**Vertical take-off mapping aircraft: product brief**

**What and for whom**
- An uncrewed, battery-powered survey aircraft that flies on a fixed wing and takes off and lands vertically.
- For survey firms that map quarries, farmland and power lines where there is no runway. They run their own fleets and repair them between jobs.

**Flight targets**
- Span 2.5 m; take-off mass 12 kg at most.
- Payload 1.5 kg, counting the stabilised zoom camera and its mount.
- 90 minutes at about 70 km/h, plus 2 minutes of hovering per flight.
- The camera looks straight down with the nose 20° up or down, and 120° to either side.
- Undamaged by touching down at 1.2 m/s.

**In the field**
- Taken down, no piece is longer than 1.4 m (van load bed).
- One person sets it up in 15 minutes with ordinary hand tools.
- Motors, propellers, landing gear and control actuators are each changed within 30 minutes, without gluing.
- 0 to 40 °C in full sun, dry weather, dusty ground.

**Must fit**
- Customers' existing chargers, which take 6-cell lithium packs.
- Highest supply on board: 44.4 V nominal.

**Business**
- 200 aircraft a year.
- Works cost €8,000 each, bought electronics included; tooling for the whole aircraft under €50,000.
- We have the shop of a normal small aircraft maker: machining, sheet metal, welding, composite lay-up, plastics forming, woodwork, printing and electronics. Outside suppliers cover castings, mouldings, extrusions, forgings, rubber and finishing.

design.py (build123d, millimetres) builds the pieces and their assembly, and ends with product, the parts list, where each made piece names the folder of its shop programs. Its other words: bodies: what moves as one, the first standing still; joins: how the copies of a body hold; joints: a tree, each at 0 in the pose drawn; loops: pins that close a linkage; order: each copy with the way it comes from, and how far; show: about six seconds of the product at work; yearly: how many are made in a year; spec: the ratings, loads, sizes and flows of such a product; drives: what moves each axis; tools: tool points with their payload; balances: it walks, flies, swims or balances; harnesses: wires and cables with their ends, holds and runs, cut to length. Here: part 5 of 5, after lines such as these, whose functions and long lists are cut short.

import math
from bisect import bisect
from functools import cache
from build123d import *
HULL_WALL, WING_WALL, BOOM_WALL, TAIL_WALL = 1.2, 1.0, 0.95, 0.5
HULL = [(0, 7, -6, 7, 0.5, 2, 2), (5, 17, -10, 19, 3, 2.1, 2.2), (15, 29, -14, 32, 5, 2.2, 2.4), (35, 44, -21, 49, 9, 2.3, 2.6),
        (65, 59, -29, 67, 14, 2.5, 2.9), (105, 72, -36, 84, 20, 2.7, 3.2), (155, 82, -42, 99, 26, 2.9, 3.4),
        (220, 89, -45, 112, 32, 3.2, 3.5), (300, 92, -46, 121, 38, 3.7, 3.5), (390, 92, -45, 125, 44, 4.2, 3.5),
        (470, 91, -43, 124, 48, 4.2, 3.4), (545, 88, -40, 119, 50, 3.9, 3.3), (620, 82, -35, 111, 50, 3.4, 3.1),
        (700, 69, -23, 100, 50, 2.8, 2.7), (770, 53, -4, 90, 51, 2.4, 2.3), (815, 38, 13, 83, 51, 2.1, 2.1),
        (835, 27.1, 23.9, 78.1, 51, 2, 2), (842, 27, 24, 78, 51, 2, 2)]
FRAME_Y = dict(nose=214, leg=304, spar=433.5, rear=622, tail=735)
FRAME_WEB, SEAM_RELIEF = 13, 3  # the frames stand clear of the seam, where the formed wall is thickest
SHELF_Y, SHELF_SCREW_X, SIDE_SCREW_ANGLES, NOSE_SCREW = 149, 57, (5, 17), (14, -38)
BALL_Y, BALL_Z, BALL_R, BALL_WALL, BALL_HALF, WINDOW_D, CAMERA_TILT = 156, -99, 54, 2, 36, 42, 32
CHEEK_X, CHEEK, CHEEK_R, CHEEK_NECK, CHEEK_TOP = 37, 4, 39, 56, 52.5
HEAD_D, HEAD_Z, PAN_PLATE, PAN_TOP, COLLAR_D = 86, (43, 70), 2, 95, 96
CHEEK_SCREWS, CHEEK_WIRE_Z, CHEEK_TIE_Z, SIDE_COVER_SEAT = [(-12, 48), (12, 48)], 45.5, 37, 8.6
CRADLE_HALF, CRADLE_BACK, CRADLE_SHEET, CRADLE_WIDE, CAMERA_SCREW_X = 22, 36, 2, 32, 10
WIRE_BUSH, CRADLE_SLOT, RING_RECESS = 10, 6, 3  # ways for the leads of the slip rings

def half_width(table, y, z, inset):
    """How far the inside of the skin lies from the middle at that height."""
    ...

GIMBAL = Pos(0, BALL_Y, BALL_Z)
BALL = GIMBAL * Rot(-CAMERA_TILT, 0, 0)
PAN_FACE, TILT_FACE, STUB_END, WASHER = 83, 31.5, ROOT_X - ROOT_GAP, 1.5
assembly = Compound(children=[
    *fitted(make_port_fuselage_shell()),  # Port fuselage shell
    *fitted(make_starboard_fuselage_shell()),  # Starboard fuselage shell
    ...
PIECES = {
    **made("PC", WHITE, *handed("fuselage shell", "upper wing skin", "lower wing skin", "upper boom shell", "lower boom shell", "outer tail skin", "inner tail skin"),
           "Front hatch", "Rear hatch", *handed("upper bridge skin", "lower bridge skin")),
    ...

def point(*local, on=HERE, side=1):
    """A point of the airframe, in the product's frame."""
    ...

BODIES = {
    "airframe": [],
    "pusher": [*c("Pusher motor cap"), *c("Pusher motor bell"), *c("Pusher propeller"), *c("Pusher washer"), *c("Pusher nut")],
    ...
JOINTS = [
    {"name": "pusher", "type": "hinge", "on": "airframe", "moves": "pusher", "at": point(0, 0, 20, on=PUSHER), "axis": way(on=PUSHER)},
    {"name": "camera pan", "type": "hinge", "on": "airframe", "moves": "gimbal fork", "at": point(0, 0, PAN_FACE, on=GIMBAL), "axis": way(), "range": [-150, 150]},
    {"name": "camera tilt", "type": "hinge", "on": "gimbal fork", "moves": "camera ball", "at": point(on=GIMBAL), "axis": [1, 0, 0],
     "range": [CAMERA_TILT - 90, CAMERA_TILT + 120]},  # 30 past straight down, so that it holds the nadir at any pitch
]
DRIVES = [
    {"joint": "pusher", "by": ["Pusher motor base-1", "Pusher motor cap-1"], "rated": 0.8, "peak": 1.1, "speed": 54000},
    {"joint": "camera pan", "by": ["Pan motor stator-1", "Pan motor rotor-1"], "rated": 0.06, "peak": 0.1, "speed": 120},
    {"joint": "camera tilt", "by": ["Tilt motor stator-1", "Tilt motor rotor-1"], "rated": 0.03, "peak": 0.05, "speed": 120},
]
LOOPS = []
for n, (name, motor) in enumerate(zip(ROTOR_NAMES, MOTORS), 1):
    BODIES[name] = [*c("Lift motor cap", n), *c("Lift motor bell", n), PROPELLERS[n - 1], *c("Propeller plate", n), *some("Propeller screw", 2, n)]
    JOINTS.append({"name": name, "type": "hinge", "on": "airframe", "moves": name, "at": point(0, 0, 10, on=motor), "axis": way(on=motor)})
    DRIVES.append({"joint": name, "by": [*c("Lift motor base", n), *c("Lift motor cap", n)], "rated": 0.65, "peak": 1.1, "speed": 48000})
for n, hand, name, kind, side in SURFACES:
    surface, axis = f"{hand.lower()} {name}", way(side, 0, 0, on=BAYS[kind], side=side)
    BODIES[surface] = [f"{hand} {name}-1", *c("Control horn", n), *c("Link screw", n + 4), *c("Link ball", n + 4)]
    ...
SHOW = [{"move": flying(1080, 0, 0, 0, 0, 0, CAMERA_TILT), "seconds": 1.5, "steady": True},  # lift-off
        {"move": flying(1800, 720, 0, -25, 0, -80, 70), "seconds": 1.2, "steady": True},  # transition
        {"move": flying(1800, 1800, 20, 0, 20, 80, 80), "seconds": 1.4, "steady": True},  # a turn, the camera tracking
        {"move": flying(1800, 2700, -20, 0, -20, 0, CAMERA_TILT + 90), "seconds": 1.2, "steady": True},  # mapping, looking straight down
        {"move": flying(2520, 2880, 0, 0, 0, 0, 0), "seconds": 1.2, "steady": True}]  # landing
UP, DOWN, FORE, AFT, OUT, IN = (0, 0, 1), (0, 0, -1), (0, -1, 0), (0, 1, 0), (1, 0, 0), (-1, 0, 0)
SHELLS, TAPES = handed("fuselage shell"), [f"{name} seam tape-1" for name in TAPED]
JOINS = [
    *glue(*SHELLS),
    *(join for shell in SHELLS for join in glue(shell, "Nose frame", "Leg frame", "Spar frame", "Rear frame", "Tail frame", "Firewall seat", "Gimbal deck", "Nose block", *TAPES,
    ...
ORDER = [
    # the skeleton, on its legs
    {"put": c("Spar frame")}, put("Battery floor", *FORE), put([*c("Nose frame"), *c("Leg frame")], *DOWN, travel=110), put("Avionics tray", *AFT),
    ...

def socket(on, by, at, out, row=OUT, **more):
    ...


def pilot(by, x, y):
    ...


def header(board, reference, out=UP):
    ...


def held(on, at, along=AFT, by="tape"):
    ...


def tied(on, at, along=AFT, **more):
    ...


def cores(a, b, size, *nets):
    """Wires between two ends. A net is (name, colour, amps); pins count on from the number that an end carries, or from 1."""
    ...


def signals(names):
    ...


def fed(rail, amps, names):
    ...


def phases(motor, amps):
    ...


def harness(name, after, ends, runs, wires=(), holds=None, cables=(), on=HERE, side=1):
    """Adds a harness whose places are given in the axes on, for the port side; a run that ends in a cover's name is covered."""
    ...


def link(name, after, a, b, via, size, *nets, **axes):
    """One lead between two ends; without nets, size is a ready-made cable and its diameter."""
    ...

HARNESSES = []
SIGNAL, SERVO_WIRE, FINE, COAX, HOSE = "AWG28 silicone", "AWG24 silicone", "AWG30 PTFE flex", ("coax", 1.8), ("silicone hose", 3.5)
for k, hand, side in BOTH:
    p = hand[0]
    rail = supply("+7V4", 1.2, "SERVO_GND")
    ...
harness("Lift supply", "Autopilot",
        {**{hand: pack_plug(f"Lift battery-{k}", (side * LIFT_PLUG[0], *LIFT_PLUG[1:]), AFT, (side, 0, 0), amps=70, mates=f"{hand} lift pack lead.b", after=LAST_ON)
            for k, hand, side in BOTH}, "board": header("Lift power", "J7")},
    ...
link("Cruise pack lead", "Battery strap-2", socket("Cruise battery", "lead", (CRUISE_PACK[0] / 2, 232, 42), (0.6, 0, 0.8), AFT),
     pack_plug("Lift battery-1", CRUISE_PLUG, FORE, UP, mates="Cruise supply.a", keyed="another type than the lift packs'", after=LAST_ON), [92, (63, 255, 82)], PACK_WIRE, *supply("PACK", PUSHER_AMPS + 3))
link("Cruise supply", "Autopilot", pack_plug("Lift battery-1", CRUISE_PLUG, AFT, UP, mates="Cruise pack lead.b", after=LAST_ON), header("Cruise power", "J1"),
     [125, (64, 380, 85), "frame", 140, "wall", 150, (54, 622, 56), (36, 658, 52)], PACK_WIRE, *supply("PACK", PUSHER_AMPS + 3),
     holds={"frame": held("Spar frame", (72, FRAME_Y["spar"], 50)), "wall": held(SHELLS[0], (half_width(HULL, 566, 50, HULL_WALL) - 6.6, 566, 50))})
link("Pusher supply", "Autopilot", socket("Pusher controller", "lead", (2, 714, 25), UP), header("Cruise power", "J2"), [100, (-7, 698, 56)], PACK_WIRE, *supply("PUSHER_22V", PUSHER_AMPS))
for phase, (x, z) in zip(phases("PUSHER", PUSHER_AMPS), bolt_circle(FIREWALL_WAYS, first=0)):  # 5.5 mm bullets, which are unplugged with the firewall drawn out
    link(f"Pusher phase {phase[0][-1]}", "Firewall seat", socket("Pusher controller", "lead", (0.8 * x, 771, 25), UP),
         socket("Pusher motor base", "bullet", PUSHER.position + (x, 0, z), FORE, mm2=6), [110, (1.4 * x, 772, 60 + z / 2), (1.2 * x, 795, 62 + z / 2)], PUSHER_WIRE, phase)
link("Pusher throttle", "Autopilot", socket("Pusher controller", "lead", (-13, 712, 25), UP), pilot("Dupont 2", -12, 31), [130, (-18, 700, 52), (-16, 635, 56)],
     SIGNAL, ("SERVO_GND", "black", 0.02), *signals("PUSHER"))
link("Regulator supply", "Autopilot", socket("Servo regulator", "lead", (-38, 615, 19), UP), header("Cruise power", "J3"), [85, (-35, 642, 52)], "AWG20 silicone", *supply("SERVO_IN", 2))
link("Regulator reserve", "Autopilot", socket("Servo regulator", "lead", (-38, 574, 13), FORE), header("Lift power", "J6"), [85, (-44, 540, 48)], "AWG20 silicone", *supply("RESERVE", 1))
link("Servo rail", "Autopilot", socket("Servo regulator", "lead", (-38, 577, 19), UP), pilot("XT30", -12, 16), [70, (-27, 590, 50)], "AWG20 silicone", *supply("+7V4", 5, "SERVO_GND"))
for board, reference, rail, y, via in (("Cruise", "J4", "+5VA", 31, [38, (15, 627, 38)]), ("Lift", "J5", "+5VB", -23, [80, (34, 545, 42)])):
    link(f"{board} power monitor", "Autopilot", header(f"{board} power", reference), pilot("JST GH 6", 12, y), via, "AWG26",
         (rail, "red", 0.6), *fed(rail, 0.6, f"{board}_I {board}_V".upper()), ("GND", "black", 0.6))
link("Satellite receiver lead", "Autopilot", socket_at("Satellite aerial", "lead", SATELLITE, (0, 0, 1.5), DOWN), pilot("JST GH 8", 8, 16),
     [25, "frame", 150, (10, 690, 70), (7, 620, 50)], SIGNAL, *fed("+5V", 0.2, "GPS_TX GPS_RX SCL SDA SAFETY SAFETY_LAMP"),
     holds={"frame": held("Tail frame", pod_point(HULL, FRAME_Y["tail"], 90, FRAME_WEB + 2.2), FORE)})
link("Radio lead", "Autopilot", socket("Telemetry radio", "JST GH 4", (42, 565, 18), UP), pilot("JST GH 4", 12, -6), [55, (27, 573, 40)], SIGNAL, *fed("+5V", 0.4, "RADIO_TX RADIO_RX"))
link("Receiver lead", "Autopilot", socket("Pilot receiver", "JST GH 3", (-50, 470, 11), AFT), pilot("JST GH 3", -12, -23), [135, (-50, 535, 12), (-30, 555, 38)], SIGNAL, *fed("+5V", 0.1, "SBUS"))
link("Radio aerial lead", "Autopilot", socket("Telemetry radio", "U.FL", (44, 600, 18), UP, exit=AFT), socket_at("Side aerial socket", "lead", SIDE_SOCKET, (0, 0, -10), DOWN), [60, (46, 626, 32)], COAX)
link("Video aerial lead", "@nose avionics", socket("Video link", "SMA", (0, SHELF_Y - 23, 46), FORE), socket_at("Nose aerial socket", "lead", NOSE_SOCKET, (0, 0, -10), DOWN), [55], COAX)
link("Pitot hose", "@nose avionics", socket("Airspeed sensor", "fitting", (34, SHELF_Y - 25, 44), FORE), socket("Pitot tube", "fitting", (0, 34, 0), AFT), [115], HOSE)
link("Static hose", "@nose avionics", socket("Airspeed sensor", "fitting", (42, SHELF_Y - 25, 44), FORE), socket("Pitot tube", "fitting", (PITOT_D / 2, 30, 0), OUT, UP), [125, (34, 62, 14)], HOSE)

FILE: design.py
harness("Nose", "@nose avionics",
        {"power": header("Cruise power", "J5"), "bus": pilot("JST GH 4", -12, -12), "serial": pilot("JST GH 2", -12, -2), "gimbal": header("Gimbal", "J1"),
         "video": socket("Video link", "JST GH 2", (-12, SHELF_Y + 27, 46), AFT), "airspeed": socket("Airspeed sensor", "JST GH 4", (38, SHELF_Y - 3, 44), AFT)},
        [["power", 75, (-40, 640, 42), "frame"], ["frame", 120, "aft"], ["bus", 115, (-35, 568, 40), "aft"], ["serial", 125, (-30, 578, 42), "aft"], ["aft", 150, (-70, FRAME_Y["spar"], 36), "middle", "braid"],
         ["middle", 125, (-72, FRAME_Y["leg"], 36), "fore", "braid"], ["fore", 130, (-66, FRAME_Y["nose"], 32), (-25, 186, 28), "gimbal"], ["fore", 125, (-66, FRAME_Y["nose"], 38), (-25, 200, 46), "video"],
         ["fore", 48, "post", "twisted"], ["post", 150, (-50, 198, 46), (15, 196, 48), (38, 174, 45), "airspeed", "twisted"]],
        cores("bus", "airspeed", SIGNAL, *fed("+5V", 0.02, "SCL SDA")) + cores("serial", ("gimbal", 2), SIGNAL, *signals("GIMBAL_RX GIMBAL_TX"))
        + [["+12V", "power.1", "gimbal.1", "AWG26 red", 0.6], ["GND", "power.4", "gimbal.4", "AWG26 black", 0.6]] + cores(("power", 2), "video", "AWG26", *fed("+12V", 0.55, "")),
        {**{name: held(SHELLS[1], (2.5 - half_width(HULL, y, 36, HULL_WALL), y, 36), FORE) for name, y in (("aft", 510), ("middle", 370), ("fore", 258))},
         **{name: held(f"{frame_name.capitalize()} frame", (2.6 - half_width(HULL, FRAME_Y[frame_name], 44, FRAME_WEB), FRAME_Y[frame_name], 44), FORE)
            for name, frame_name in (("frame", "rear"), ("post", "nose"))}})
link("Pan motor lead", "Board screw-12", socket("Pan motor stator", "lead", (-21, 0, PAN_FACE + 7), IN, AFT), header("Gimbal", "J2"), [65, (-38, 0, 100), (-36, -1, 120)], FINE,
     *phases("PAN", 0.4), *fed("+3V3", 0.02, "PAN_ANGLE"), on=GIMBAL)
# Both of the gimbal's axes are crossed by the slip rings in the motors, so that no wire is twisted
TILT_NETS, VIDEO_NETS = [*phases("TILT", 0.3), *fed("+3V3", 0.02, "TILT_ANGLE")], signals("TD+ TD- RD+ RD-")
CAMERA_NETS = [*fed("VM", 0.25, ""), *signals("CAMERA_RX CAMERA_TX IMU_SCL IMU_SDA")]
link("Gimbal lead", "Board screw-12", socket("Pan motor stator", "lead", (4, 0, PAN_TOP + 3), (0.8, 0, 0.6), AFT), header("Gimbal", "J3"),
     [70, (26, 0, 101), (37, -1, 108), (34, -2, 122)], FINE, *TILT_NETS, *CAMERA_NETS, on=GIMBAL)
harness("Video lead", "@nose avionics",
        {"a": socket("Pan motor stator", "lead", (-1, 0, PAN_TOP + 3), UP), "b": socket("Video link", "JST GH 4", (8, SHELF_Y + 27 - BALL_Y, 46 - BALL_Z), AFT, keyed="labelled")},
        [["a", 85, (-1, 0, 108), (2, 26, 124), (8, 40, 136), "b", "twisted"]], cores("a", "b", FINE, *VIDEO_NETS), on=GIMBAL)
harness("Fork", "@pan drive",
        {"pan": socket("Pan motor rotor", "lead", (0, 0, HEAD_Z[1] + PAN_PLATE + RING_RECESS), DOWN),
         "tilt": socket("Tilt motor stator", "JST SH 6", (CHEEK_X + 5.7, 6.8, 0), AFT, UP, fitted_in_place=True),
         "ring": socket("Tilt motor stator", "JST SH 10", (CHEEK_X + 5.7, 0, 6.8), UP, AFT, fitted_in_place=True)},
        [["pan", 70, (0, 0, 66), (14, 0, 60), (27, 0, 59.5), (37, 0, 50), "cheek", "braid"], ["cheek", 29, "ring"], ["cheek", 60, (45, 16, 20), (44, 21, 4), "tilt"]],
        cores("pan", "tilt", FINE, *TILT_NETS) + cores(("pan", 7), "ring", FINE, *CAMERA_NETS, *VIDEO_NETS),
        {"cheek": tied("Fork cheek-1", (CHEEK_X + CHEEK + 2.1, 0, CHEEK_TIE_Z), DOWN)}, on=GIMBAL)
link("Camera lead", "Zoom camera", socket("Tilt motor rotor", "lead", (CRADLE_HALF + CRADLE_SHEET + RING_RECESS, 0, 0), IN, AFT), socket("Zoom camera", "JST SH 10", (6, 0, 22), UP, AFT),
     [22, (22, 0, 6), "side", 37, (15, 0, 35)], FINE, *CAMERA_NETS, *VIDEO_NETS, holds={"side": held("Zoom camera", (21.7, 0, 18), UP, "glue")}, on=BALL)

product = {
    "name": "VTOL fixed-wing mapping drone, 2.5 m span",
    "yearly": 200,
    "pieces": PIECES,
    "bodies": BODIES,
    "joins": JOINS,
    "joints": JOINTS,
    "loops": LOOPS,
    "drives": DRIVES,
    "tools": [{"on": "Gimbal deck-1", "at": point(on=GIMBAL), "payload_kg": 1.5}],  # the rated payload includes the gimbal that is drawn
    "balances": True,  # it flies
    "harnesses": HARNESSES,
    "order": ORDER,
    "show": SHOW,
    "spec": {"size": [2500, 1450, None], "grams": 12000, "volts": 44.4},  # the greatest take-off mass
}
